We want a handheld karaoke microphone with its own loudspeaker, for families and teenagers who sing at home and at parties without any other equipment. Music comes from a phone by Bluetooth, from a USB stick (plug 12 x 4.5 mm) or from a microSD card (11 x 1 mm). The singer's voice goes over it with some echo. They need play, next, previous, louder, quieter and record, and must be able to set voice level and echo by feel in mid-song. It also takes 3.5 mm headphones and charges from the 5 V micro-USB lead (plug 6.85 x 1.8 mm) that we pack with everything. Plan on 200,000 a year. It will sell as a gift for about $35, so it should leave the factory at $12 or less, yet look bright blue and metallic, with no screws showing.

Keep it under 260 mm long, 90 mm across at the widest and 400 g. The grip should be no thicker than 34 mm and at least 90 mm long, so that children and adults can both hold it. I want 4 hours of ordinary singing from a charge, a recharge within 5 hours, and at least 1 W into the loudspeaker. It mustn't howl at normal singing volume. It's for indoor use, with breath and spit but no rain. It should stand on a table by itself between songs. People will lever and knock it, so it has to take 50 N sideways near the end of the grip, or on the head, with the middle held.

We're a normal consumer-goods factory with plastics, metalwork and electronics under one roof, the usual finishing, rubber, textile and packaging subcontractors nearby, and catalogue suppliers for the rest.

## Design

## What has to fit in one hand

Three things set the size: a loudspeaker, a control face with six keys and two level controls, and a cell for 4 hours. I estimate 350 mA at a singer's level, so 4 h needs 1,400 mAh. A bridge amplifier on a 3.7 V cell gives at best 3.7² / (2 x 4) = 1.7 W into 4 ohm. An 8 ohm speaker would get 0.86 W, under the 1 W asked.

The worst load is 50 N near the end of the grip. About 100 mm from the drum's lower deck, it makes 5 N·m there. The same force on the head acts 32 mm above the upper deck and makes 1.6 N·m.

## Speaker behind, controls in front, cell in the grip

| Choice | Taken | Alternative | Why it loses |
|---|---|---|---|
| Speaker | 50 mm, at the back of a drum, behind the controls | beside the controls | 51 + 50 = 101 mm across, over 90 |
| | | above or below the controls | 230 + 50 = 280 mm long, over 260 |
| Cell place | in the grip | in the drum | only 12.4 mm is free behind the magnet for an 18.6 mm cell; a wider drum would still pass, but leaves the grip empty and puts 44 g up high |
| Cell size | 18650, 2,000 mAh | 14500, about 800 mAh | 800 / 350 = 2.3 h |
| Grip | aluminium tube, 30 x 2 mm | steel, same section | 90 g more, about 424 g in all |
| | | moulded ABS | 0.6° of draft over 107 mm takes 1.1 mm from a 2 mm wall; a thicker wall would fit in 34 mm, but makes a fatter grip that is slow to mould |
| Voice and echo | sliders | more keys | a key has no position to feel |
| Blue metal look | metallised ABS for caps, keys and knobs | metal throughout | heavier, and dearer against the $12 |

The drum is 75 mm across and 61 mm high. The head above it is 49 mm across, and 52.4 mm over its band.

## Keeping the speaker out of the microphone

Howl comes through the air and through the structure. The speaker faces away from the singer, and the drum's core forms a shut box behind it. The core's two halves overlap all round the chamber. A 2 mm foam gasket lies under the speaker's rim; the screw bosses stand 1.4 mm above the baffle, so they set its squeeze at 30%. Hot melt closes the slot for the speaker's lead. The leads of cell and capsule run outside the box.

The electret capsule sits in a silicone cup on a 0.6 mm skin, at the top of a post in the head. I estimate that it rings near 100 Hz along the axis, so the mount helps only well above that. Foam inside the mesh, 4 mm thick at the crown, is there to stop breath and spit.

## One backbone and no visible screws

The ABS core carries everything. Its neck has an M34 x 2 thread for the head's collar, and its lower spigot an M28 x 2 thread for the grip. Collar and grip each clamp one of the drum's two caps, which a lug keys to the core. The core is split through the axis, so both male threads draw straight from the mould without unscrewing gear.

Board and panel are held by four screws driven from inside, through the 44 mm speaker opening. The farthest screw is 19.2 mm off centre and its head 2.1 mm in radius, so it passes the opening's 22 mm radius. A perforated steel sheet then wraps the drum and hides the speaker and its screws. Its hooked ends lie between panel and core, and the caps shut it in.

The grip's weakest loaded section is the relief behind its upper thread, 30 mm outside and 28.2 mm inside. There 50 N x 90.5 mm / 581 mm³ gives 8 MPa, far under the yield strength of 6063-T6, about 170 MPa. The split spigot, notched for the cell's lead, is the weaker place and needs a test.

## Keys, sliders and sockets on one board

All six keys are one moulding on thin arms behind the panel. Each travels 0.25 mm to its switch and 0.25 mm more to click. Pillars of the core stand behind the board at its four screws and take the push.

The sliders travel 7 mm. Each knob's skirt is 20.5 mm long behind a 12.6 mm slot, so it still reaches 0.45 mm past the slot at either end of travel.

The sockets, not in the model yet, are to stand along the board's lower edge and open through the bottom cap, beside the grip.

## Making 200,000 a year

| Piece | Material | Process, and what it asks |
|---|---|---|
| Core halves, cell carrier | ABS | injection moulding; split on the axis, 0.6° draft; one impression makes both carrier shells |
| Panel | white ABS | injection moulding in a polished tool; holes along the pull; pegs heat-staked over the keypad |
| Caps, keypad, knobs, power button, end cap | ABS | injection moulding, metallising, blue lacquer; play for the coat, gates out of sight |
| Top inlay | white ABS sheet | steel-rule die |
| Grille | DC01 steel, 0.5 mm | punched flat, hooked, wrapped, painted; holes and webs wider than the sheet is thick |
| Grip | 6063-T6 tube | cut, turned, threaded, anodised; wall left under the threads |
| Collar | zinc | die-cast, tumbled, bored and threaded, plated and tinted; stock left in the bore |
| Band round the head | DC01 steel, 0.4 mm | drawn, pierced, rolled shut over the mesh |
| Shock mount | silicone | compression moulding; undercuts small enough to strip |
| Pop filter | open-cell foam | pressed in a mould |
| Gasket, cell strips, pad | EVA foam | steel-rule die; even thickness |
| Board | FR4, 1.2 mm, four layers | etched, placed, soldered, tested |

## Bought parts

I buy the 50 mm, 4 ohm, 5 W speaker, the 9.7 mm capsule, a protected 18650 pack with lead and plug, seven tact switches, two slide potentiometers and twelve 2.2 x 9.5 mm screws. A wire weaver presses the mesh dome and basket to our shape.

## Assembly

1. Stick the strips on the cell, close the carrier round it and lay it in the rear core half. Screw on the front half and seal the lead slot.
2. Press the capsule into its mount and snap the mount over the post.
3. Build up board, switches, sliders, keypad and panel. Plug in the leads and screw this set on through the speaker opening.
4. Fit gasket and speaker, then slide the grille down over the drum.
5. Fit the bottom cap, screw on the grip and close it with the end cap and its pad.
6. Fit the top cap with its power button and inlay, then screw on the finished head.

## Check against the brief

| Target | Verdict |
|---|---|
| Under 260 mm long | met, 230 mm |
| Under 90 mm across | met, 77.5 mm over the slider knobs |
| Under 400 g | estimated at 334 g; to be weighed |
| Grip up to 34 mm thick, at least 90 mm long | met, 30 and 107 mm |
| 4 h of singing | 2,000 / 350 = 5.7 h; to be tested. Steady full power with a USB stick may last only about 1.6 h |
| Recharge within 5 h | about 3.7 h estimated; to be tested |
| 1 W | 1.7 W before losses; to be tested |
| No howl | to be tested |
| 50 N on grip or head | to be tested, first at the spigot |
| Plugs and card | met by the openings, at least 0.5 mm a side; the sockets are not drawn yet, and a USB stick body over about 19 x 9 mm meets the grip, so that socket must move outward or the buyer agree to smaller sticks |
| Breath and spit | foam fitted; to be tested |
| Stands on a table | met on a level one; tips at a slope of about 6° |
| Bluetooth, six commands, voice and echo by feel | keys and sliders fitted; the circuit, its firmware and the aerial's tuning are still to be done and tested |
| Blue metallic, no screws showing | met by head, caps, keys and grip; panel and top inlay are white and the grille is silver, which the buyer has yet to agree to. No screw shows, only a coin slot under the grip |
| $12 | not costed yet; parts and work have to be priced before release. Metallised ABS, straight-pull threads and shared moulds serve it; the four-layer board and the 4,063 punched holes work against it |
| 200,000 a year | not shown; mould cavities and cycle times have to be worked out |

Still open:
- The card and charging openings run into each other. Once the sockets are drawn, check that no card slips past its own.
- The charging socket and the power switch hang on surface solder; both need tabs through the board.
- The grille has about 0.1 mm of play, so first samples must be heard for buzz.
- Some small inside corners of the mouldings are sharp; they need radii, first at the spigot's notch.
- The collar and grip threads are only hand-tight and may work loose; a lock has to be designed.
- The painted grille and the head are not grounded; each needs a contact to the board's ground.
- The user cannot change the cell, since its plug is behind the panel. From February 2027, EU law requires that the user can; if the buyer sells there, the plug must come within reach.

design.py (build123d, millimetres) builds the pieces and their assembly, and ends with product, the parts list, where each made piece names the folder of its shop programs. Its other words: bodies: what moves as one, the first standing still; joins: how the copies of a body hold; joints: a tree, each at 0 in the pose drawn; holds_by: the pair that keeps a setting, or hand, or load; stops: copies that meet at the end of a range; followers: pushed along until they touch; cables: drawn only; order: each copy with the way it comes from, and how far; show: about six seconds of the product at work; set: formed after fitting; in_place: wound, tied or threaded where it sits; limbs: a latch, tab or flap that bends as part of its piece; yearly: how many are made in a year; spec: the ratings, loads, sizes and flows of such a product. Part 1 of 2:

FILE: design.py
"""Handheld Bluetooth karaoke microphone: mesh head, speaker drum with six keys and two sliders, battery handle."""
from itertools import groupby, product as pairs
from math import asin, cos, degrees, hypot, radians, sin, sqrt, tan

from build123d import *


WALL = 2
PLAY = 0.2  # running play between mouldings
VESTIGE = 0.5  # room for what is left of a gate
SEAM = 0.1  # gap at joints that show
CORNER, RIB_ROOT = WALL / 2, 0.4  # radii inside mouldings
DRAFT = 0.6
SLOPE = tan(radians(DRAFT))

# Threads, 60 degrees, right-hand; drawn in full, since the moulds form the male ones
PITCH, THREAD_DEPTH, CREST = 2, 1.1, 0.35
THREAD_PLAY, TIGHT = 0.25, 0.12  # off the male's radius, and how far it is drawn onto one flank

# Handle
HANDLE_D, HANDLE_L = 30, 107
HANDLE_WALL = 2
HANDLE_THREAD, HANDLE_THREAD_L, RELIEF_D, RELIEF_W = 28, 8, 28.2, 3.15  # M28 x 2 at both ends
RINGS, RING_R, RING_DEPTH = (5.5, 9.5, 93), 0.5, 0.15
EDGE_BREAK = 0.3
FOOT_D, FOOT_H = 29.2, 1
PLUG_L, SPIGOT_L = 6, 8  # thread engaged in the tube
FOOT_FLOOR, COIN_D, COIN_T, COIN_DEPTH = 2.8, 24, 2.4, 1.7  # a coin turns the end cap

# Drum; heights count from its middle
DRUM_R = 37.5
LIP_Z, LIP_R = 26.75, 36  # the caps' rims
DECK_Z = 28.25  # the chassis's ends
TOP_Z, BOTTOM_Z = 30.75, -DECK_Z - WALL
TOP_ROUND, BOTTOM_ROUND = 2.4, 2.8
INLAY_R, INLAY_T = 34.7, 1
HUB_R = 18.2
SEAT_R = 20  # so far out, each cap's inside follows the draft of its deck and bears on it
LUG_W, LUG_L = 4, 2  # keys each cap to the chassis
DRUM_Z = FOOT_H + HANDLE_L - BOTTOM_Z
WRAP_Z = LIP_Z - SEAM

# Grille
GRILLE_R, GRILLE_T = DRUM_R - SEAM, 0.5
HOLE_D, HOLE_PITCH, COLUMN_PITCH = 0.9, 1.6, 1.4
COLUMNS, ROWS = 125, 33
HOOK_L, HOOK_R = 3, 0.5  # ends turned in beside the panel
PANEL_ANGLE = 43  # to each side of the front
HOOK_ANGLE = PANEL_ANGLE + degrees(SEAM / GRILLE_R)
HOOK_LEG = HOOK_L - HOOK_R - GRILLE_T
GRILLE_ARC = 360 - 2 * HOOK_ANGLE - 2 * degrees(asin((HOOK_R + GRILLE_T) / (GRILLE_R - HOOK_R - GRILLE_T)))
COLUMN_ANGLE = degrees(COLUMN_PITCH / GRILLE_R)

# Panel and controls
PANEL_R = DRUM_R - WALL  # inside
TONGUE_R, TONGUE_T, TONGUE_ANGLES = LIP_R - PLAY, 1.2, (12, 36)  # ribs under the caps' rims
KEY_D, KEY_X, KEY_PITCH, KEYS_Z = 8, 18.7, 14.5, 8
KEY_PROUD, KEY_CROWN, SYMBOL_DEPTH, STROKE = 1.1, 12, 0.25, 0.6
KEYS = {name: (KEY_X * (k % 3 - 1), KEYS_Z + KEY_PITCH * (0.5 - k // 3))
        for k, name in enumerate(["previous", "play", "louder", "next", "record", "quieter"])}
WEB_T, FLANGE, KEY_WALL, STEM_D = 1, 0.7, 1.1, 2
KEY_PLAY, KEY_GAP = 0.3, 0.25  # round a key, and between its stem and its switch
ARM_W, ARM_Z, SPINE_W, BAR_W = 1.8, 3.75, 2, 3.4
PEG_X, PEG_D, PEG_HEAD_D, PEG_HEAD_H, PEG_SEAT_Y = KEY_X / 2, 2, 3.2, 0.8, -32.6  # heat stakes
SLOT_X, SLOT_Z, SLOT_L, SLOT_W = 9.2, -11.2, 12.6, 5.6
KNOB_Y, KNOB_SET = -38.3, 1.2
SLIDE = 7  # travel
SKIRT_L, SKIRT_W, SKIRT_R, SOCKET_Y = 20.5, 7.2, PANEL_R - 0.5, -30.5
CRUSH = 0.1  # how far each rib in a knob stands into its lever
POWER_Y, POWER_D, BEZEL_D = -26, 8.4, 12
POWER_PEG_X = 15  # the button's arm is staked under the top cap
LAMP_L, LAMP_W, LAMP_SKIN, LAMP_GAP = 6.4, 3.4, 1, 1.5  # a tube leads the lamps' light to a thin spot in the panel

# Board and what stands on it; x is across the board, seen from behind
BOARD_Y, BOARD_T, BOARD_W, BOARD_TOP, BOARD_BOTTOM = -24, 1.2, 46, 26, -28
BOARD_BACK = BOARD_Y + BOARD_T
BOARD_SCREWS = [(side * x, z) for side in (-1, 1) for x, z in ((PEG_X, 16.5), (17, -9))]  # through chassis and board into the panel
BOARD_PINS, PIN_D = [(side * 20.5, side * 23.5) for side in (-1, 1)], 1.8  # they set the board on the panel
PORTS = {  # x, height above the board's back, the opening's width and height
    "USB-A": (-11.5, 3.55, 15.4, 7.8),  # USB type A, plug 12 x 4.5
    "microSD": (4.1, 0.9, 12, 2.6),  # microSD, card 11 x 1
    "micro-USB": (4.5, -2.1, 8.4, 4.6),  # USB micro-B, plug 6.85 x 1.8
    "jack": (17.7, 2.8, 7.6, 7.6)}  # 3.5 mm headphone plug
PORT_DISH = (4.1, -2, 13.2, 10.4)  # half a wall deep, for the micro-B plug's 10.6 x 8.5 body and a fingernail
PLUGS = {"cell": (-17.5, KEYS_Z), "speaker": (-9.2, KEYS_Z), "capsule": (17.5, KEYS_Z)}  # JST PH
SWITCH_W, SWITCH_H, CLICK = 5.1, 2, 0.25
POWER_SWITCH_Z, POWER_SWITCH_H = BOARD_TOP - 2.1, 2
POT_L, POT_W, POT_H, LEVER_L, LEVER_W, LEVER_H = 14, 5, 4, 3, 1.2, 12
SCREW_D, SCREW_L, PILOT_D, CLEAR_D, BOSS_D = 2.2, 9.5, 1.7, 2.5, 4.4

# Chassis
CHASSIS_R, DECK_R = GRILLE_R - GRILLE_T - SEAM, LIP_R - PLAY
NECK_THREAD, NECK_BORE, NECK_Z, SPIGOT_BORE = 34, 28, 37.75, 21  # M34 x 2
POST_R, POST_Z = 8.8, 58
SPIGOT_Z = BOTTOM_Z - SPIGOT_L
BAFFLE_Y, POCKET_Y, BAY_Z = 22, 11, 25.25
POCKET_X, CHEEK_X, SHELF_Y = 23.7, 26.4, (14.7, 18.5)
CHASSIS_SCREWS = list(pairs((-29.5, 29.5), (-14, 14)))
GUSSET_X, GUSSET_H, GUSSET_T = (7.5, 13), 5, 1.5  # ribs that carry the neck and the spigot
FLANK_X = 36  # flats for the gate
ROOM_X, ROOM_ROUND = DECK_R - WALL - PLAY, 1.5  # the speaker chamber
LAP_W, LAP_H = 1, 1.4  # the halves overlap all round the speaker chamber
WELL_D, WELL_FLOOR, REGISTER, PILLAR_D = 5.2, 3, 1, 7.6
WAY_W, CELL_WAY_W, WAY_H = 6.6, 8.6, 5.2  # ways for JST PH plugs of 5.8 x 4.5 and 7.8 x 4.5
SPEAKER_W, SPEAKER_HOLE, SPEAKER_PITCH, SPEAKER_RIM = 50, 44, 41, 1
SPEAKER_SCREWS = list(pairs((-SPEAKER_PITCH / 2, SPEAKER_PITCH / 2), repeat=2))
SPEAKER_ROUND, SPEAKER_EYE = 4, 3
GASKET_W, GASKET_T, SQUEEZE = 48, 2, 0.3  # the speaker's bosses set the squeeze
GASKET_ACROSS = SPEAKER_PITCH * sqrt(2) - BOSS_D - 3 * PLAY  # between the bosses
SPEAKER_Y = BAFFLE_Y + GASKET_T * (1 - SQUEEZE)

# Battery: the cell stands on a pad in the end cap; the carrier's heights count from the spigot's end
CELL_D, CELL_L = 18.6, 68  # protected 18650
PAD_D, PAD_T = 18, 6
STRIP_L, STRIP_W, STRIP_T, STRIP_ANGLES = 36, 5, 3, (90, 210, 330)  # on the cell; they spread the carrier's shells against the tube
CELL_Z = FOOT_FLOOR + PAD_T * (1 - SQUEEZE)
CELL_TOP = CELL_Z + CELL_L - DRUM_Z - SPIGOT_Z
CARRIER_R, CARRIER_WALL, CARRIER_L, STOP_BORE = 12.85, 1.5, 80, 14
DOWEL_X, DOWEL_Z, DOWEL_L, DOWEL_BOSS = 10.5, -8, 3, 3.6  # each shell has one peg and one hole
CARRIER_NECK, CARRIER_FLAT, CARRIER_FLANGE = 7, 5.5, 9.4  # the flats keep the leads from twisting

# Head; heights count from the band's middle
HEAD_Z = DRUM_Z + 60.25
HEAD_R, DOME_Z = 24.5, 7
MESH_PITCH, MESH_WIRE, MESH_CRIMP = 3, 0.55, 0.32  # each wire runs straight from crimp to crimp
MESH_T, MESH_FOOT, BOND = 1.6, 1.5, 0.15  # the basket's pressed foot and its glue line in the collar
BASKET_Z, BASKET_R, BASKET_FOOT = -4, 36, -22.4
BAND_R, BAND_H, BAND_CROWN = 26.2, 5.6, 0.5
BAND_T, BAND_FOLD = 0.4, 0.55  # the sheet, and the outer radius of its edges
MESH_RIM = BAND_H / 2 - BAND_T
COLLAR_R, COLLAR_TOP_R, COLLAR_H = 18.8, 21.2, 8.3
BEVEL_H, BEVEL_W = 1.3, 0.3  # the collar's lip
COLLAR_BORE, COLLAR_THREAD_L = NECK_THREAD - PITCH, 5
CAPSULE_D, CAPSULE_H, CUP_WALL, GRIP = 9.7, 6.7, 1, 0.4
BOOT_L, BOOT_WALL, BEAD, BEAD_L = 5, 1.4, 0.7, 1.5
SKIN_T, SKIN_Z = 0.6, 3  # the capsule hangs on this skin, and rings near 100 Hz
CAPSULE_Z = SKIN_Z + (SKIN_T - CAPSULE_H) / 2
FOAM_BORE, FOAM_WALL = 30, 4

BASE = (Align.CENTER, Align.CENTER, Align.MIN)


def facing(y):
    """A sketch plane at y, with x to the right and z up; it extrudes toward the front."""
    return Plane.XZ.offset(-y)


def curved(outer, inner):
    """A tube about the drum's axis, to trim what follows the panel."""
    with BuildPart() as tube:
        Cylinder(outer, 2 * TOP_Z)
        Cylinder(inner, 2 * TOP_Z, mode=Mode.SUBTRACT)
    return tube.part


def threaded(r, z0, z1, phase):
    """A threaded rod, whose crest passes the +x side at the height phase."""
    foot, root = CREST / 2 + THREAD_DEPTH * tan(radians(30)), r - THREAD_DEPTH
    rails = [Edge.make_helix(PITCH, PITCH / 4, x, center=(0, 0, z0 + (phase - z0) % PITCH + z))
             for x, z in [(root, -foot), (r, -CREST / 2), (r, CREST / 2), (root, foot), (root, PITCH - foot)]]
    quarter = [Face.make_surface_from_curves(a, b) for a, b in zip(rails, rails[1:])]
    skin = Shell([Pos(0, 0, k * PITCH / 4) * Rot(0, 0, 90 * k) * face for k in range(-12, 4 * int((z1 - z0) / PITCH + 2)) for face in quarter])
    return min((Pos(0, 0, z0) * Solid.make_cylinder(r + 1, z1 - z0)).split(skin, Keep.ALL), key=lambda part: part.bounding_box().size.X)


def stud(d, foot, tip, phase):
    """A male thread between two heights, with a lead-in at its tip."""
    r = d / 2 - THREAD_PLAY
    lead_in = Plane((0, 0, tip), z_dir=(0, 0, foot - tip)) * Solid.make_cone(r - THREAD_DEPTH - SEAM, r - THREAD_DEPTH + d / 2, d / 2)
    return threaded(r, min(foot, tip), max(foot, tip), phase) & lead_in


def storey(r, z0, z1, depth=None):
    """Half a drum on the +y side, its ends drafted from the parting, cut flat at depth."""
    depth = depth or r + 1
    with BuildPart() as half:
        with BuildSketch(Plane.YZ):
            Polygon((0, z0), (depth, z0 + depth * SLOPE), (depth, z1 - depth * SLOPE), (0, z1), align=None)
        extrude(amount=r + 1, both=True)
        with Locations((0, 0, z0)):
            Cylinder(r, z1 - z0, align=BASE, mode=Mode.INTERSECT)
    return half.part


def rounded(room, radius, mouth=0):
    """A hollow with all its corners rounded, but for those of its mouth, which lies at that y."""
    return room.fillet(radius, [edge for edge in room.edges() if abs(edge.center().Y - mouth) > 0.01])


def bay(x0, x1, z0, z1, y, draft=DRAFT):
    """A drafted recess that opens from y toward +y."""
    with BuildPart() as recess:
        with BuildSketch(facing(y)):
            with Locations(((x0 + x1) / 2, (z0 + z1) / 2)):
                Rectangle(x1 - x0, z1 - z0)
        extrude(amount=y - DRUM_R, taper=-draft)
    return recess.part


def wells(width, y):
    """The notches in the rear half's flanks in which the screws' heads lie."""
    with BuildPart() as notches:
        with BuildSketch(facing(y)):
            for x, z in CHASSIS_SCREWS:
                SlotCenterPoint((x * 1.3, z), (x, z), width)
        extrude(amount=y - DRUM_R, taper=-DRAFT)
    return notches.part


def lap(inner, outer):
    """A frame in the parting face, from inner to outer beyond the speaker chamber's edge."""
    with BuildSketch() as frame:
        for grow, mode in ((outer, Mode.ADD), (inner, Mode.SUBTRACT)):
            RectangleRounded(2 * (ROOM_X + grow), 2 * (DECK_Z - WALL + grow), CORNER + grow, mode=mode)
    return facing(0) * frame.sketch


def chassis_room(face_y):
    """The inside of a chassis half: speaker chamber, neck with post, and spigot, each shut off from the others."""
    with BuildPart() as chamber:
        with BuildSketch(facing(0)):
            Rectangle(2 * ROOM_X, 2 * TOP_Z)
        extrude(amount=-DRUM_R, taper=DRAFT)
        add(storey(CHASSIS_R - WALL, WALL - DECK_Z, DECK_Z - WALL, face_y - WALL), mode=Mode.INTERSECT)
    with BuildPart() as room:
        add(rounded(chamber.part, ROOM_ROUND))
        with BuildSketch(facing(0)):
            for x in GUSSET_X:
                with GridLocations(2 * x, 2 * (DECK_Z - WALL), 2, 2):
                    SlotOverall(2 * GUSSET_H, GUSSET_T, rotation=90)
        extrude(amount=-face_y, taper=-DRAFT, mode=Mode.SUBTRACT)
        fillet([edge for edge in room.edges(Select.NEW) if abs(edge.center().Y + WALL - face_y) < 0.01], RIB_ROOT)
        add(rounded(storey(NECK_BORE / 2, DECK_Z, NECK_Z - WALL), CORNER))
        add(storey(POST_R - WALL, DECK_Z + WALL, POST_Z + 20))
        add(rounded(storey(SPIGOT_BORE / 2, SPIGOT_Z + WALL, -DECK_Z), CORNER))
        add(storey(CARRIER_NECK + PLAY, SPIGOT_Z - 20, -DECK_Z - WALL, CARRIER_FLAT + PLAY))
    return room.part


def chassis_half(face_y, phase):
    """The shell that both halves share, on the +y side."""
    with BuildPart() as half:
        add(storey(CHASSIS_R, -WRAP_Z, WRAP_Z))
        with BuildSketch(facing(0)):
            Rectangle(2 * FLANK_X, 2 * TOP_Z)
        extrude(amount=-DRUM_R, taper=DRAFT, mode=Mode.INTERSECT)
        add(storey(DECK_R, -DECK_Z, DECK_Z))
        add(stud(NECK_THREAD, LIP_Z, NECK_Z + SEAM, phase + TOP_Z - TIGHT) & storey(NECK_THREAD, 0, NECK_Z))
        add(storey(POST_R - BEAD - SEAM, 0, POST_Z - WALL))
        add([storey(POST_R, 0, POST_Z - BOOT_L - SEAM), storey(POST_R, POST_Z - BOOT_L + BEAD_L, POST_Z)])
        fillet([edge for edge in half.edges(Select.NEW) if edge.center().Y > 1 and abs(edge.center().Z - NECK_Z) < PLAY], CORNER)
        add(stud(HANDLE_THREAD, -LIP_Z, SPIGOT_Z - SEAM, phase + BOTTOM_Z + TIGHT) & storey(HANDLE_THREAD, SPIGOT_Z, 0))
        add(chassis_room(face_y), mode=Mode.SUBTRACT)
    return half.part


def make_rear_chassis():
    with BuildPart() as rear:
        add(chassis_half(BAFFLE_Y, 0))
        add(wells(WELL_D + 2 * WALL, 0) & storey(CHASSIS_R - WALL / 2, -BAY_Z, BAY_Z, BAFFLE_Y))
        add(wells(WELL_D, WELL_FLOOR), mode=Mode.SUBTRACT)
        extrude(lap(-CORNER / 2, LAP_W), -LAP_H, mode=Mode.SUBTRACT)
        add(rounded(bay(-DRUM_R, DRUM_R, -BAY_Z, BAY_Z, BAFFLE_Y), CORNER, DRUM_R), mode=Mode.SUBTRACT)
        for z in (WRAP_Z + SEAM / 2, -TOP_Z):  # notches for the caps' lugs
            add(bay(-LUG_W / 2 - SEAM, LUG_W / 2 + SEAM, z, z + TOP_Z - WRAP_Z - SEAM / 2, LIP_R - LUG_L - PLAY), mode=Mode.SUBTRACT)
        with Locations([facing(BAFFLE_Y).location * Pos(x, z) for x, z in SPEAKER_SCREWS]):
            Cone(BOSS_D / 2, BOSS_D / 2 - SEAM, SCREW_L, align=BASE)
            Cylinder(BOSS_D / 2, SPEAKER_Y - BAFFLE_Y, rotation=(180, 0, 0), align=BASE)
        with BuildSketch(facing(SPEAKER_Y)):
            with Locations(SPEAKER_SCREWS):
                Circle(PILOT_D / 2)
        extrude(amount=SCREW_L, taper=DRAFT, mode=Mode.SUBTRACT)
        with BuildSketch(facing(BAFFLE_Y)):
            Circle(SPEAKER_HOLE / 2)
        extrude(amount=WALL, mode=Mode.SUBTRACT)
        with Locations([facing(0).location * Pos(x, z) for x, z in CHASSIS_SCREWS]):
            CounterBoreHole(CLEAR_D / 2, BOSS_D / 2 + PLAY, REGISTER, WELL_FLOOR)
    return rear.part


def front_room():
    """What the front half has inside beyond the shared room: the wells in its pillars, and the throat for the cell's lead."""
    with BuildPart() as room:
        with BuildSketch(facing(-BOARD_BACK - WALL)):
            with Locations(BOARD_SCREWS):
                Circle(WELL_D / 2)
        extrude(amount=-BOARD_BACK - POCKET_Y + 1, taper=-DRAFT)
        with BuildSketch(facing(0)):
            with Locations((0, -DECK_Z - WAY_H / 2)):
                Rectangle(CELL_WAY_W, WAY_H)
        extrude(amount=-POCKET_Y, taper=DRAFT)
    return room.part


def lead_ways():
    """Notches from the board pocket into neck and spigot, so that these leads stay out of the speaker chamber."""
    return [bay(-WAY_W / 2, WAY_W / 2, BAY_Z - 1, DECK_Z + WAY_H, POCKET_Y, 3), bay(-CELL_WAY_W / 2, CELL_WAY_W / 2, -DECK_Z - WAY_H, 1 - BAY_Z, POCKET_Y)]


def make_front_chassis():
    """Drawn on the +y side like the rear half, and turned round in the assembly."""
    with BuildPart() as front:
        add(chassis_half(POCKET_Y, PITCH / 2))
        for x0, x1 in ((-POCKET_X, POCKET_X), (CHEEK_X, 2 * DRUM_R), (-2 * DRUM_R, -CHEEK_X)):
            add(rounded(bay(x0, x1, -BAY_Z, BAY_Z, POCKET_Y), CORNER, DRUM_R), mode=Mode.SUBTRACT)
        add(bay(-POCKET_X - SEAM, POCKET_X + SEAM, -TOP_Z, 0, SHELF_Y[0]), mode=Mode.SUBTRACT)
        add(bay(-POCKET_X - SEAM, POCKET_X + SEAM, 0, TOP_Z, SHELF_Y[1]), mode=Mode.SUBTRACT)
        with BuildSketch():  # seats for the grille's hooks
            with Locations((0, -(GRILLE_T + SEAM) / sin(radians(HOOK_ANGLE)))):
                Polygon((0, 0), *[(side * 2 * DRUM_R * tan(radians(HOOK_ANGLE)), 2 * DRUM_R) for side in (1, -1)], align=None)
            Circle(GRILLE_R - HOOK_L - PLAY, mode=Mode.SUBTRACT)
        extrude(amount=TOP_Z, both=True, mode=Mode.SUBTRACT)
        corners = front.edges().filter_by(Axis.Z).filter_by(lambda e: abs(hypot(e.center().X, e.center().Y) - CHASSIS_R) < 0.01)
        chamfer(corners.group_by(Axis.Y)[-1], HOOK_R)
        with BuildSketch(facing(POCKET_Y - WALL)):
            with Locations(CHASSIS_SCREWS):
                Circle(BOSS_D / 2)
        extrude(amount=POCKET_Y - WALL + REGISTER, taper=DRAFT)
        with BuildSketch(facing(-REGISTER)):
            with Locations(CHASSIS_SCREWS):
                Circle(PILOT_D / 2)
        extrude(amount=WALL - POCKET_Y - REGISTER, taper=DRAFT, mode=Mode.SUBTRACT)
        extrude(lap(0, LAP_W - SEAM), LAP_H - PLAY)
        with BuildSketch(facing(-BOARD_BACK)):  # pillars; their screws are driven through the speaker's opening
            with Locations(BOARD_SCREWS):
                Circle(PILLAR_D / 2)
                Circle(CLEAR_D / 2, mode=Mode.SUBTRACT)
        extrude(amount=-BOARD_BACK - POCKET_Y, taper=-DRAFT)
        fillet(front.edges(Select.LAST).group_by(Axis.Y)[0].filter_by(lambda edge: edge.length > 2 * PILLAR_D), CORNER)
        add([front_room(), *lead_ways()], mode=Mode.SUBTRACT)
        with BuildSketch(facing(POCKET_Y)):  # for the speaker's lead
            RectangleRounded(WAY_W, WAY_H, 0.5)
        extrude(amount=WALL, mode=Mode.SUBTRACT)
    return front.part


def sewn(*sectors):
    """One solid from the skins of its sectors, each with the turns at which it repeats."""
    return Solid(Shell([face.moved(turn) for skin, turns in sectors for turn in turns for face in skin]))


def grille_column(holes):
    with BuildPart() as strip:
        with BuildSketch(Plane.XZ):
            with Locations((GRILLE_R - GRILLE_T / 2, 0)):
                Rectangle(GRILLE_T, 2 * WRAP_Z)
        revolve(axis=Axis.Z, revolution_arc=COLUMN_ANGLE)
        with BuildSketch(Plane.YZ.rotated((0, 0, COLUMN_ANGLE / 2))):
            with GridLocations(0, HOLE_PITCH, 1, holes):
                Circle(HOLE_D / 2)
        extrude(amount=DRUM_R, mode=Mode.SUBTRACT)
    return strip.faces() - strip.faces().filter_by(GeomType.PLANE).sort_by(SortBy.AREA)[-2:]


def make_grille():
    """Staggered columns of holes between two hooked ends."""
    first = 90 - COLUMNS * COLUMN_ANGLE / 2
    with BuildPart() as end:
        with BuildSketch():
            with BuildLine():
                rim = CenterArc((0, 0), GRILLE_R - GRILLE_T / 2, first, 90 - GRILLE_ARC / 2 - first)
                turn = JernArc(rim @ 1, rim % 1, HOOK_R + GRILLE_T / 2, -90)
                Line(turn @ 1, turn @ 1 + (turn % 1) * HOOK_LEG)
            trace(line_width=GRILLE_T)
        extrude(amount=WRAP_Z, both=True)
    hook = end.faces() - end.faces().sort_by(Axis.X)[-1:]
    turns = [Rot(0, 0, first + k * COLUMN_ANGLE) for k in range(COLUMNS)]
    return sewn((grille_column(ROWS), turns[::2]), (grille_column(ROWS - 1), turns[1::2]), (hook, [Rot(0, 0, 0), Rot(0, 180, 0)]))


def key_radii(x, grow=0):
    """A key is round on the drum, so narrower as seen from the front."""
    return KEY_D / 2 * sqrt(1 - (x / DRUM_R) ** 2) + grow, KEY_D / 2 + grow

def peg(staked):
    """The head of a heat stake, or the length of peg that it is formed from."""
    d = PEG_HEAD_D if staked else PEG_D
    return Rot(180, 0, 0) * Solid.make_cylinder(d / 2, PEG_HEAD_H * (PEG_HEAD_D / d) ** 2)


def make_panel(staked=True):
    with BuildPart() as panel:
        with BuildSketch(Plane.YZ.rotated((0, 0, -PANEL_ANGLE))):
            with Locations((WALL / 2 - DRUM_R, 0)):
                Rectangle(WALL, 2 * WRAP_Z)
        revolve(axis=Axis.Z, revolution_arc=2 * PANEL_ANGLE)
        for start in (TONGUE_ANGLES[0], -TONGUE_ANGLES[1]):
            with BuildSketch(Plane.YZ.rotated((0, 0, start))):
                with Locations([(TONGUE_T / 2 - TONGUE_R, side * LIP_Z) for side in (-1, 1)]):
                    Rectangle(TONGUE_T, 2 * (DECK_Z - LIP_Z - VESTIGE))
            revolve(axis=Axis.Z, revolution_arc=TONGUE_ANGLES[1] - TONGUE_ANGLES[0])
        with BuildSketch(facing(BOARD_Y)):
            for x, z in KEYS.values():
                with Locations((x, z)):
                    Ellipse(*key_radii(x, KEY_PLAY))
            with Locations((-SLOT_X, SLOT_Z), (SLOT_X, SLOT_Z)):
                SlotOverall(SLOT_L, SLOT_W, rotation=90)
        extrude(amount=DRUM_R, mode=Mode.SUBTRACT)
        with BuildSketch(facing(BOARD_Y)):  # bosses, pins and lamp tube
            with Locations(BOARD_SCREWS):
                Circle(BOSS_D / 2)
        with BuildSketch(facing(BOARD_BACK)):
            with Locations([(-x, z) for x, z in BOARD_PINS]):
                Circle(PIN_D / 2)
        with BuildSketch(facing(BOARD_Y - LAMP_GAP)):
            with Locations((0, SLOT_Z)):
                SlotOverall(LAMP_L + 2 * WEB_T, LAMP_W + 2 * WEB_T, rotation=90)
        add(extrude(amount=DRUM_R + BOARD_Y, taper=-DRAFT, mode=Mode.PRIVATE) & curved(DRUM_R - WALL / 4, WALL))
        with BuildSketch(facing(BOARD_Y - LAMP_GAP)):
            with Locations((0, SLOT_Z)):
                SlotOverall(LAMP_L, LAMP_W, rotation=90)
        extrude(amount=DRUM_R + BOARD_Y - LAMP_GAP - LAMP_SKIN, taper=DRAFT, mode=Mode.SUBTRACT)
        with BuildSketch(facing(BOARD_Y)):
            with Locations(BOARD_SCREWS):
                Circle(PILOT_D / 2)
        add(extrude(amount=DRUM_R + BOARD_Y, taper=DRAFT, mode=Mode.PRIVATE) & curved(PANEL_R + PLAY, WALL), mode=Mode.SUBTRACT)
        with Locations([facing(PEG_SEAT_Y).location * Pos(x, KEYS_Z) for x in (-PEG_X, PEG_X)]):
            Cylinder(PEG_D / 2, WALL + 0.5, align=BASE)
            add(peg(staked))
    return panel.part


def symbol(name):
    """The relief on a key."""
    strokes = {"previous": [(-0.9, 0, 3.2, 50), (0.9, 0, 3.2, -50)], "next": [(-0.9, 0, 3.2, -50), (0.9, 0, 3.2, 50)],
               "louder": [(0, 0, 3.6, 0), (0, 0, 3.6, 90)], "quieter": [(0, 0, 3.6, 0)],
               "play": [(0.7, 0, 3, 90), (1.9, 0, 3, 90)], "record": [(0, -0.1, 4.6, 0), (0, 1.6, 2.4, 35)]}
    with BuildSketch() as relief:
        for x, z, length, angle in strokes[name]:
            with Locations((x, z)):
                Rectangle(length, STROKE, rotation=angle)
        if name == "play":
            Polygon((-2, -1.5), (-0.2, 0), (-2, 1.5), align=None)
        if name == "record":
            with Locations((0.9, 2.2)):
                Circle(0.65)
            with Locations((0, -2.1)):
                Circle(1.2)
                Circle(1.2 - STROKE, mode=Mode.SUBTRACT)
    return relief.sketch


def key_blank(x, grow, under):
    """A drafted stub under a key's crown."""
    place = Vector(x, -sqrt(DRUM_R ** 2 - x ** 2))
    with BuildPart() as stub:
        for rise in (-4 * WALL, 2 * WALL):
            with BuildSketch(facing(place.Y - rise)):
                with Locations((x, 0)):
                    Ellipse(*key_radii(x, grow - (rise + WALL) * SLOPE))
        loft()
        with Locations(place * (1 + (KEY_PROUD - KEY_CROWN) / DRUM_R)):
            Sphere(KEY_CROWN - under, rotation=(0, 0, 90), mode=Mode.INTERSECT)
    return stub.part


def key(name):
    """A crowned, cored key with its relief and stem."""
    x, z = KEYS[name]
    with BuildPart() as relief:
        with BuildSketch(facing(-DRUM_R - WALL)):
            with Locations((x, 0)):
                add(symbol(name))
        extrude(amount=-5 * WALL)
        add(key_blank(x, FLANGE, SYMBOL_DEPTH), mode=Mode.SUBTRACT)
    with BuildPart() as stem:
        with BuildSketch(facing(BOARD_Y - SWITCH_H - KEY_GAP)):
            with Locations((x, 0)):
                Circle(STEM_D / 2)
        extrude(amount=sqrt(DRUM_R ** 2 - x ** 2) + BOARD_Y, taper=-DRAFT)
    with BuildPart() as button:
        add(key_blank(x, 0, 0) & curved(2 * DRUM_R, PANEL_R - WEB_T))
        add(key_blank(x, -KEY_WALL, KEY_WALL + SYMBOL_DEPTH) - stem.part, mode=Mode.SUBTRACT)
        add(stem.part & curved(DRUM_R, WALL))
        add(relief.part & curved(2 * DRUM_R, PANEL_R), mode=Mode.SUBTRACT)
    return button.part.moved(Pos(0, 0, z))


def key_root(name):
    """Where a key's arm leaves its spine."""
    x, z = KEYS[name]
    spine = PEG_X * (1 if x > 0 or (x == 0 and z < KEYS_Z) else -1)
    return spine + SPINE_W / 2 * (1 if x > spine else -1), KEYS_Z + ARM_Z * (1 if z > KEYS_Z else -1)


def make_keypad():
    with BuildPart() as keypad:
        with BuildSketch(facing(BOARD_Y)):  # frame, arms and flanges
            with Locations((0, KEYS_Z)):
                Rectangle(2 * (KEY_X + KEY_D / 2 + FLANGE), BAR_W)
                with GridLocations(2 * PEG_X, 0, 2, 1):
                    Rectangle(SPINE_W, 2 * ARM_Z + ARM_W)
            for name, (x, z) in KEYS.items():
                root_x, root_z = key_root(name)
                with Locations(((x + root_x) / 2, root_z)):
                    Rectangle(abs(x - root_x), ARM_W)
                with Locations((x, z)):
                    Ellipse(*key_radii(x, FLANGE))
                    Ellipse(*key_radii(x, -KEY_WALL / 2), mode=Mode.SUBTRACT)
        extrude(amount=DRUM_R)
        add(curved(PANEL_R, PANEL_R - WEB_T), mode=Mode.INTERSECT)
        hubs = [facing(PEG_SEAT_Y).location * Pos(x, KEYS_Z) for x in (-PEG_X, PEG_X)]
        for hub in hubs:
            add(hub * Solid.make_cylinder(PEG_D + SEAM, 2 * WALL) & curved(PANEL_R, WALL))
        with Locations(hubs):
            Cylinder(PEG_D / 2 + SEAM, 4 * WALL, mode=Mode.SUBTRACT)
        add([key(name) for name in KEYS])
    return keypad.part


def make_knob():
    """Origin: on the board's face under the right-hand lever. Turned end for end, it is the left knob."""
    drum = Pos(-SLOT_X, -BOARD_Y)
    with BuildPart() as knob:
        with BuildSketch(facing(0)):
            RectangleRounded(SKIRT_W, SKIRT_L, 1)
        extrude(amount=DRUM_R)
        add(drum * curved(SKIRT_R, SKIRT_R - WEB_T), mode=Mode.INTERSECT)
        with BuildSketch(facing(KNOB_Y - BOARD_Y)):
            Circle(SLOT_W / 2 - PLAY - 0.05)
        grip = extrude(amount=KNOB_Y - SOCKET_Y, taper=-DRAFT, mode=Mode.PRIVATE)
        add(grip & drum * curved(2 * DRUM_R, SKIRT_R - WEB_T))
        with Locations((0, KNOB_Y - BOARD_Y - 4.6, 0)):
            Sphere(5, mode=Mode.SUBTRACT)
        fillet(knob.faces().sort_by(Axis.Y).filter_by(Plane.XZ)[0].outer_wire().edges(), 0.3)
        with BuildSketch(facing(SOCKET_Y - BOARD_Y)):
            RectangleRounded(LEVER_W + 2 * WEB_T + PLAY, LEVER_L + 2 * WEB_T + SEAM, WEB_T)
        add(extrude(amount=WALL * 3, taper=-DRAFT, mode=Mode.PRIVATE) & drum * curved(SKIRT_R - WEB_T / 2, WALL))
        with BuildSketch(facing(0)):
            Rectangle(LEVER_W + PLAY, LEVER_L + SEAM)
            with GridLocations(LEVER_W + 1 - 2 * CRUSH, 0, 2, 1):
                Circle(0.5, mode=Mode.SUBTRACT)
        extrude(amount=LEVER_H, mode=Mode.SUBTRACT)
    return knob.part


def cap(height, edge, bore):
    """A rimmed disc with its seat and lug, mouth down."""
    with BuildPart() as disc:
        with BuildSketch(Plane.XZ) as section:
            Polygon((bore / 2, DECK_Z), (LIP_R, DECK_Z), (LIP_R, LIP_Z), (DRUM_R, LIP_Z), (DRUM_R, height), (bore / 2, height), align=None)
            fillet(section.vertices().group_by(Axis.X)[-1].sort_by(Axis.Y)[-1], edge)
        revolve(axis=Axis.Z)
        with BuildSketch(Plane.YZ):
            Polygon((-LIP_R, DECK_Z - LIP_R * SLOPE), (0, DECK_Z), (LIP_R, DECK_Z - LIP_R * SLOPE), (0, DECK_Z + 1), align=None)
        add(extrude(amount=LIP_R, both=True, mode=Mode.PRIVATE) & curved(SEAT_R, bore / 2))
        with Locations((0, LIP_R + (PLAY - LUG_L) / 2, LIP_Z + SEAM)):
            Box(LUG_W, LUG_L + PLAY, DECK_Z - LIP_Z, align=BASE)
    return disc.part


def inlay_outline(grow=0):
    with BuildSketch() as ring:
        Circle(INLAY_R + grow)
        Circle(HUB_R + PLAY - grow, mode=Mode.SUBTRACT)
        with Locations((0, POWER_Y)):
            Circle(BEZEL_D / 2 + PLAY - grow, mode=Mode.SUBTRACT)
    return ring.sketch


def make_top_cap(staked=True):
    with BuildPart() as top:
        add(cap(TOP_Z, TOP_ROUND, NECK_THREAD))
        with BuildSketch(Plane.XY.offset(TOP_Z)):
            add(inlay_outline(PLAY))
        extrude(amount=-INLAY_T, mode=Mode.SUBTRACT)
        with Locations((0, POWER_Y, TOP_Z)):
            CounterSinkHole(POWER_D / 2 + PLAY, POWER_D / 2 + 0.9, counter_sink_angle=120)
        with Locations((POWER_PEG_X, POWER_Y, DECK_Z - WEB_T)):
            Cylinder(PEG_D / 2, WEB_T, align=BASE)
            add(peg(staked))
    return top.part


def make_inlay():
    with BuildPart() as inlay:
        extrude(inlay_outline(), INLAY_T)
    return inlay.part


def make_bottom_cap():
    """Drawn like the top cap and turned over, so that its x is the board's."""
    with BuildPart() as bottom:
        add(cap(-BOTTOM_Z, BOTTOM_ROUND, HANDLE_THREAD))
        with BuildSketch():
            for x, height, w, h in PORTS.values():
                with Locations((x, BOARD_BACK + height)):
                    Circle(w / 2) if w == h else RectangleRounded(w, h, 0.5)
        extrude(amount=TOP_Z, mode=Mode.SUBTRACT)
        x, height, w, h = PORT_DISH
        with BuildSketch(Plane.XY.offset(-BOTTOM_Z)):
            with Locations((x, BOARD_BACK + height)):
                RectangleRounded(w, h, 1)
        extrude(amount=-WALL / 2, mode=Mode.SUBTRACT)
    return bottom.part


def make_power_button():
    """It hangs on an arm like the keys, with its flange against the cap."""
    r, top, tip, under = POWER_D / 2, TOP_Z + PLAY, POWER_SWITCH_Z + POWER_SWITCH_H + KEY_GAP, DECK_Z - WEB_T
    with BuildPart() as button:
        with BuildSketch(Plane.XZ) as section:  # stem and flange
            Polygon((0, tip), (STEM_D / 2, tip), (STEM_D / 2 + 0.05, top - 1.3), (r - 1.25, top - 1.3), (r - 1.2, under), (r + 1.1, under),
                    (r + 1.1, DECK_Z), (r, DECK_Z), (r - 0.05, top), (0, top), align=None)
            fillet(section.vertices().group_by(Axis.Y)[-1].sort_by(Axis.X)[-1], 0.5)
        revolve(axis=Axis.Z)
        with BuildSketch(Plane.XY.offset(under)):
            with Locations((POWER_PEG_X, 0)):
                Rectangle(POWER_PEG_X - r, ARM_W, align=(Align.MAX, Align.CENTER))
                Circle(PEG_D + SEAM)
                Circle(PEG_D / 2 + SEAM, mode=Mode.SUBTRACT)
        extrude(amount=WEB_T)
    return button.part


def make_board():
    with BuildPart() as board:
        with BuildSketch():
            with Locations((0, (BOARD_TOP + BOARD_BOTTOM) / 2)):
                RectangleRounded(BOARD_W, BOARD_TOP - BOARD_BOTTOM, 1)
            with Locations(BOARD_SCREWS):
                Circle(CLEAR_D / 2, mode=Mode.SUBTRACT)
            with Locations(BOARD_PINS):
                Circle(PIN_D / 2 + PLAY, mode=Mode.SUBTRACT)
        extrude(amount=BOARD_T)
    return board.part


def make_gasket():
    with BuildPart() as gasket:
        with BuildSketch():
            Rectangle(GASKET_W, GASKET_W)
            Rectangle(GASKET_ACROSS, GASKET_ACROSS, rotation=45, mode=Mode.INTERSECT)
            Circle(SPEAKER_HOLE / 2, mode=Mode.SUBTRACT)
        extrude(amount=GASKET_T)
    return gasket.part


def make_handle():
    with BuildPart() as tube:
        Cylinder(HANDLE_D / 2, HANDLE_L, align=BASE)
        chamfer(tube.edges().filter_by(GeomType.CIRCLE), EDGE_BREAK)
        Hole(HANDLE_D / 2 - HANDLE_WALL)
        with Locations(ends := [Location(), Location((0, 0, HANDLE_L), (180, 0, 0))]):
            Cone(RELIEF_D / 2, RELIEF_D / 2 - WALL, WALL, align=BASE, mode=Mode.SUBTRACT)
            with Locations((0, 0, HANDLE_THREAD_L)):
                Cylinder(RELIEF_D / 2, RELIEF_W, align=BASE, mode=Mode.SUBTRACT)
        add([end * threaded(HANDLE_THREAD / 2, -1, HANDLE_THREAD_L + 1, 0) for end in ends], mode=Mode.SUBTRACT)
        with BuildSketch(Plane.XZ):
            with Locations([(HANDLE_D / 2 + RING_R - RING_DEPTH, z) for z in RINGS]):
                Circle(RING_R)
        revolve(axis=Axis.Z, mode=Mode.SUBTRACT)
    return tube.part


def make_end_cap():
    with BuildPart() as plug:
        Cylinder(FOOT_D / 2, FOOT_H, align=BASE)
        fillet(plug.edges().sort_by(Axis.Z)[0], 0.5)
        add(stud(HANDLE_THREAD, FOOT_H, FOOT_H + PLUG_L, FOOT_H - TIGHT))
        with BuildSketch(Plane.XZ) as hollow:
            Polygon((0, FOOT_FLOOR), (SPIGOT_BORE / 2, FOOT_FLOOR), (SPIGOT_BORE / 2 + PLAY, 2 * PLUG_L), (0, 2 * PLUG_L), align=None)
            fillet(hollow.vertices().group_by(Axis.Y)[0].sort_by(Axis.X)[-1], 0.5)
        revolve(axis=Axis.Z, mode=Mode.SUBTRACT)
        with Locations((0, 0, COIN_DEPTH - COIN_D / 2)):
            Cylinder(COIN_D / 2, COIN_T, rotation=(90, 0, 0), mode=Mode.SUBTRACT)
    return plug.part


def carrier_room():
    """The inside of a carrier shell: the cell's bay, open at the foot, and above its stop the bay for the slack of its lead."""
    bore = CARRIER_R - CARRIER_WALL
    with BuildPart() as room:
        for z0, z1 in ((-CARRIER_L - 20, CELL_TOP + bore * SLOPE), (CELL_TOP + WALL, -CARRIER_WALL)):
            add(rounded(storey(bore, z0, z1), CARRIER_WALL / 2))
        add(storey(STOP_BORE / 2, CELL_TOP - 1, CELL_TOP + WALL + 1))
        add(storey(CARRIER_NECK - CARRIER_WALL, -WALL, 30, CARRIER_FLAT - CARRIER_WALL))
        with BuildSketch(facing(0)):
            with Locations((-DOWEL_X, DOWEL_Z), (DOWEL_X, DOWEL_Z)):
                RectangleRounded(DOWEL_BOSS, DOWEL_BOSS, 1)
        extrude(amount=-CARRIER_R, taper=-DRAFT, mode=Mode.SUBTRACT)
    return room.part


def make_carrier():
    """One of two like shells; its flange hangs inside the chassis's spigot."""
    with BuildPart() as shell:
        add(storey(CARRIER_R, -CARRIER_L, 0))
        add(storey(CARRIER_NECK, -1, WALL + 1, CARRIER_FLAT))
        add(storey(CARRIER_FLANGE, WALL + SEAM, WALL + SEAM + CARRIER_WALL))
        add(carrier_room(), mode=Mode.SUBTRACT)
        with Locations(facing(0).location * Pos(DOWEL_X, DOWEL_Z)):
            Cone(PEG_D / 2, PEG_D / 2 - SEAM, DOWEL_L, align=BASE)
        with Locations(facing(0).location * Pos(-DOWEL_X, DOWEL_Z)):
            Hole(PEG_D / 2 + SEAM, DOWEL_L + 0.5)
    return shell.part


def make_cell_strip():
    with BuildPart() as strip:
        Box(STRIP_W, STRIP_L, STRIP_T, align=BASE)
    return strip.part


def make_pad():
    with BuildPart() as pad:
        Cylinder(PAD_D / 2, PAD_T, align=BASE)
    return pad.part


def dome_line(under, rim):
    """The dome's meridian, so far under the outside, from its pole to the height rim."""
    with BuildLine() as line:
        crown = CenterArc((0, DOME_Z), HEAD_R - under, 90, -90)
        Line(crown @ 1, (HEAD_R - under, rim))
    return line.wire()


def basket_line(under, foot, rim):
    """The basket's meridian, so far under the outside, from the middle of its foot to the height rim."""
    angle = degrees(asin((BASKET_Z - foot) / (BASKET_R - under)))
    with BuildLine() as line:
        side = CenterArc((HEAD_R - BASKET_R, BASKET_Z), BASKET_R - under, -angle, angle)
        Line((0, foot), side @ 0)
        Line(side @ 1, (HEAD_R - under, rim))
    return line.wire()


def bowl(meridian):
    """The solid inside a meridian."""
    with BuildPart() as solid:
        with BuildSketch(Plane.XZ):
            with BuildLine():
                add(meridian)
                Polyline(meridian @ 1, (0, (meridian @ 1).Y), meridian @ 0)
            make_face()
        revolve(axis=Axis.Z)
    return solid.part


def weave(meridian, low, high):
    """The sections along one wire in four, between two heights, of plain crimped cloth that is draped over a meridian."""
    def onto(point):
        r = hypot(point.X, point.Y)
        near = meridian.closest_points(Vertex(r, point.Z, 0))[0]
        return Vector(point.X * near.X / r, point.Y * near.X / r, near.Y)

    def section(point, way):
        return Edge.make_circle(MESH_WIRE / 2, Plane(point, x_dir=way.cross(point), z_dir=way))

    def end(inner, outer, side):
        """Where a wire runs into a rim."""
        z = low if outer.Z < inner.Z else high
        x, y, _ = inner + (outer - inner) * min((z - inner.Z) / (outer.Z - inner.Z), 1)
        r = meridian.intersect(Axis((1, z, 0), (1, 0, 0)))[0].X + side * MESH_CRIMP
        return Vector(x, y).normalized() * r + Vector(0, 0, z)

    count, net, wires = int(meridian.length / MESH_PITCH), {}, []
    for i in range(count + 1):
        r, z, _ = meridian @ (i * MESH_PITCH / meridian.length)
        net[i, 0], net[0, i] = Vector(r, 0, z), Vector(0, r, z)
    for j in range(count):
        warp = []
        for i in range(count):
            a, b, d = net[i, j], net[i + 1, j], net[i, j + 1]
            c = net[i + 1, j + 1] = onto(b + d - a)
            if (area := (c - a).cross(d - b)).length > 1:
                middle, crimp = onto((a + b + c + d) / 4), area.normalized() * MESH_CRIMP * (-1) ** (i + j)
                under = middle - crimp
                warp = [Vector(-under.X, under.Y, under.Z), *warp, middle + crimp]
        for inside, run in groupby(range(len(warp)), lambda k: low + MESH_WIRE < warp[k].Z < high - MESH_WIRE):
            first, *_, last = [*run] * 2
            if inside and 0 < first < last < len(warp) - 1:
                knots = [end(warp[first], warp[first - 1], 1), *warp[first:last + 1], end(warp[last], warp[last + 1], -1)]
                ways = [Vector(0, 0, knots[1].Z - knots[0].Z), *(b - a for a, b in zip(knots, knots[2:])), Vector(0, 0, knots[-1].Z - knots[-2].Z)]
                wires.append([section(*place) for place in zip(knots, ways)])
    return wires


def mesh(wires, *rims):
    """Wires set in their rims, with the cloth's bias to the front."""
    turns = [Rot(0, 0, 45 + 90 * k) for k in range(4)]
    spans = [Face.make_surface_from_curves(a, b) for wire in wires for a, b in zip(wire, wire[1:])]
    skin = [span.moved(turn) for span in spans for turn in turns]
    ends = [Wire(wire[k].moved(turn)) for wire in wires for k in (0, -1) for turn in turns]
    for face in (face for rim in rims for face in rim.faces()):
        holes = [end for end in ends if face.geom_type == GeomType.PLANE and abs(end.center().Z - face.center().Z) < 0.01]
        skin.append(Face(face.outer_wire(), [*face.inner_wires(), *holes]) if holes else face)
    return Solid(Shell(skin))


def band_outline(under, inner):
    """The section inside the band's skin, so far under it, and in to the radius inner."""
    with BuildSketch() as section:
        Polygon((HEAD_R / 2, -BAND_H / 2), (BAND_R - BAND_CROWN, -BAND_H / 2), (BAND_R, 0), (BAND_R - BAND_CROWN, BAND_H / 2), (HEAD_R / 2, BAND_H / 2), align=None)
        fillet(section.vertices().group_by(Axis.X)[1], BAND_FOLD)
        offset(amount=-under)
        split(bisect_by=Plane.YZ.offset(inner))
    return Plane.XZ * section.face()


def mesh_rim(keep):
    """The cloth's edge, hemmed outward and pressed tight by the band; drawn as a solid ring"""
    with BuildPart() as rim:
        revolve(band_outline(BAND_T, HEAD_R - MESH_T), Axis.Z)
        split(bisect_by=Plane.XY, keep=keep)
    return rim.part


def make_dome():
    return mesh(weave(dome_line(MESH_T / 2, -3 * MESH_PITCH), MESH_RIM, HEAD_Z), mesh_rim(Keep.TOP))


def make_basket():
    with BuildPart() as foot:
        add(bowl(basket_line(0, BASKET_FOOT, 0)))
        split(bisect_by=Plane.XY.offset(BASKET_FOOT + MESH_FOOT), keep=Keep.BOTTOM)
        Hole(NECK_THREAD / 2 + PLAY)
    wires = weave(basket_line(MESH_T / 2, BASKET_FOOT - 2, 3 * MESH_PITCH), BASKET_FOOT + MESH_FOOT, -MESH_RIM)
    return mesh(wires, mesh_rim(Keep.BOTTOM), foot.part)


def make_band():
    """A drawn ring; the hems of basket and dome lie on its flange, and its upper edge is rolled in over them."""
    with BuildPart() as band:
        revolve(band_outline(0, HEAD_R), Axis.Z)
        revolve(band_outline(BAND_T, HEAD_R - MESH_T), Axis.Z, mode=Mode.SUBTRACT)
    return band.part

def make_collar(cut=True):
    """Origin: its underside. As cast, its bore is plain and has stock for the thread."""
    r, relief = COLLAR_BORE / 2 - 2 * PLAY, NECK_THREAD / 2 + PLAY
    with BuildPart() as collar:
        with BuildSketch(Plane.XZ):
            with BuildLine():
                flare = RadiusArc((COLLAR_R, 0), (COLLAR_TOP_R, COLLAR_H - BEVEL_H), 25)
                Polyline(flare @ 1, (COLLAR_TOP_R - BEVEL_W, COLLAR_H), (relief + SEAM, COLLAR_H), (relief, COLLAR_THREAD_L + 0.5),
                         (r + SEAM, COLLAR_THREAD_L), (r, 0), flare @ 0)
            make_face()
        revolve(axis=Axis.Z)
        with Locations((0, 0, HEAD_Z - DRUM_Z - TOP_Z)):
            add(bowl(basket_line(-BOND, BASKET_FOOT - SEAM / 2, 0)), mode=Mode.SUBTRACT)
        if cut:
            Hole(COLLAR_BORE / 2)
            Cone(relief, relief - WALL, WALL, align=BASE, mode=Mode.SUBTRACT)
            add(threaded(NECK_THREAD / 2, -1, COLLAR_H, 0), mode=Mode.SUBTRACT)
    return collar.part


def make_pop_filter():
    foot = BASKET_FOOT + MESH_FOOT
    with BuildPart() as foam:
        add([bowl(dome_line(MESH_T, 0)), bowl(basket_line(MESH_T, foot, 0))])
        with BuildSketch(Plane.XZ) as hollow:
            top = DOME_Z + HEAD_R - MESH_T - FOAM_WALL
            Polygon((0, foot), (FOAM_BORE / 2, foot), (FOAM_BORE / 2 - 1, top), (0, top), align=None)
            fillet(hollow.vertices().group_by(Axis.Y)[-1].sort_by(Axis.X)[-1], 13)
        revolve(axis=Axis.Z, mode=Mode.SUBTRACT)
    return foam.part


def make_shock_mount():
    """Origin: the post's end. A boot, GRIP tight, holds the post's halves together; a skin rises from it and carries the capsule's cup."""
    boot, inner, lip, top = POST_R - GRIP / 2, (CAPSULE_D - GRIP) / 2, CAPSULE_D / 2 - BEAD, CAPSULE_Z + CAPSULE_H
    with BuildPart() as mount:
        with BuildSketch(Plane.XZ):
            Polygon((lip, top + CUP_WALL), (lip, top), (inner, top), (inner, CAPSULE_Z), (lip, CAPSULE_Z), (lip, CAPSULE_Z - CUP_WALL),
                    (inner + CUP_WALL, CAPSULE_Z - CUP_WALL), (inner + CUP_WALL, top + CUP_WALL), align=None)
            Polygon((inner, SKIN_Z), (boot, SKIN_Z), (boot, BEAD_L - BOOT_L), (POST_R - BEAD, BEAD_L - BOOT_L), (POST_R - BEAD, -BOOT_L), (boot + BOOT_WALL, -BOOT_L),
                    (boot + BOOT_WALL, -BEAD), (boot + SKIN_T, 0), (boot + SKIN_T, SKIN_Z + SKIN_T), (inner, SKIN_Z + SKIN_T), align=None)
        revolve(axis=Axis.Z)
    return mount.part


# Bought parts
def make_capsule():
    with BuildPart() as can:
        Cylinder(CAPSULE_D / 2, CAPSULE_H, align=BASE)
        fillet(can.edges().filter_by(GeomType.CIRCLE), 0.4)
        with GridLocations(2.54, 0, 2, 1):
            Cylinder(0.4, 4)
    return can.part


def make_speaker():
    with BuildPart() as speaker:
        with BuildSketch():
            RectangleRounded(SPEAKER_W, SPEAKER_W, SPEAKER_ROUND)
            with Locations(SPEAKER_SCREWS):
                Circle(SPEAKER_EYE / 2, mode=Mode.SUBTRACT)
        extrude(amount=SPEAKER_RIM)
        with BuildSketch(Plane.XZ):  # basket, magnet and surround
            Polygon((0, -20), (16, -20), (16, -12), (13, -12), (13, -10), (21.6, -3), (21.6, 0), (22.5, 0), (22.5, 1), (21.5, 2.5), (19.5, 2.5), (18.5, 1), (0, 1), align=None)
        revolve(axis=Axis.Z)
        with BuildSketch(Plane.XZ):  # cone and dust cap
            Polygon((0, -3), (4, -3.6), (7, -5.5), (18.5, 1), (18.5, 3), (0, 3), align=None)
        revolve(axis=Axis.Z, mode=Mode.SUBTRACT)
        with Locations((-4, 18.5, -7.5), (4, 18.5, -7.5)):  # solder tags
            Box(2.5, 0.5, 6)
    return speaker.part


def make_seal():
    """Hot melt that fills the slot round the speaker's lead."""
    with BuildPart() as seal:
        with BuildSketch():
            RectangleRounded(WAY_W - 0.04, WAY_H - 0.04, 0.5)
        extrude(amount=WALL / 2, both=True)
    return seal.part


def make_cell():
    with BuildPart() as cell:
        Cylinder(CELL_D / 2, CELL_L, align=BASE)
        fillet(cell.edges().filter_by(GeomType.CIRCLE), 0.6)
    return cell.part


def make_switch():
    with BuildPart() as switch:
        Box(SWITCH_W, SWITCH_W, 1.2, align=BASE)
        with Locations((0, 0, 1.2)):
            Hole(1.05, 0.8)
    return switch.part


def make_plunger():
    with BuildPart() as plunger:
        with Locations((0, 0, 0.4 + CLICK)):
            Cylinder(1, SWITCH_H - 0.4 - CLICK, align=BASE)
    return plunger.part


def make_power_switch():
    """Side-operated; the plunger points along y."""
    with BuildPart() as switch:
        Box(4.5, 2.5, 3.3, align=BASE)
        with Locations((0, 1.25, 1.65)):
            Box(2.1, 2, 1.7, mode=Mode.SUBTRACT)
    return switch.part


def make_power_plunger():
    with BuildPart() as plunger:
        with Locations((0, POWER_SWITCH_H, 1.65)):
            Box(2, POWER_SWITCH_H - 0.25 - CLICK, 1.6, align=(Align.CENTER, Align.MAX, Align.CENTER))
    return plunger.part


def make_pot():
    with BuildPart() as pot:
        Box(POT_W, POT_L, POT_H, align=BASE)
        with Locations((0, 0, 1)):
            Box(LEVER_W + 0.1, LEVER_L + SLIDE, POT_H, align=BASE, mode=Mode.SUBTRACT)
    return pot.part


def make_lever():
    with BuildPart() as lever:
        with Locations((0, 0, 1)):
            Box(LEVER_W, LEVER_L, LEVER_H - 1, align=BASE)
    return lever.part


def make_screw():
    with BuildPart() as screw:
        with BuildSketch(Plane.XZ):
            Polygon((0, -SCREW_L), (0.2, -SCREW_L), (SCREW_D / 2, 1.75 - SCREW_L), (SCREW_D / 2, 0), (2.1, 0), (2.1, 1.05), (1.4, 1.8), (0, 1.8), align=None)
        revolve(axis=Axis.Z)
    return screw.part


def front(x, y, z):
    """A place in the drum, with the piece's z toward the front."""
    return Location((x, y, DRUM_Z + z), (90, 0, 0))


def back(x, y, z):
    """A place in the drum, with the piece's z toward the back and its y up."""
    return Location((x, y, DRUM_Z + z), (90, 180, 0))


def around(angle, r, z):
    """A place on a circle about the axis, with the piece's z outward and its y up."""
    return Rot(0, 0, angle) * Location((r, 0, z), (90, 90, 0))
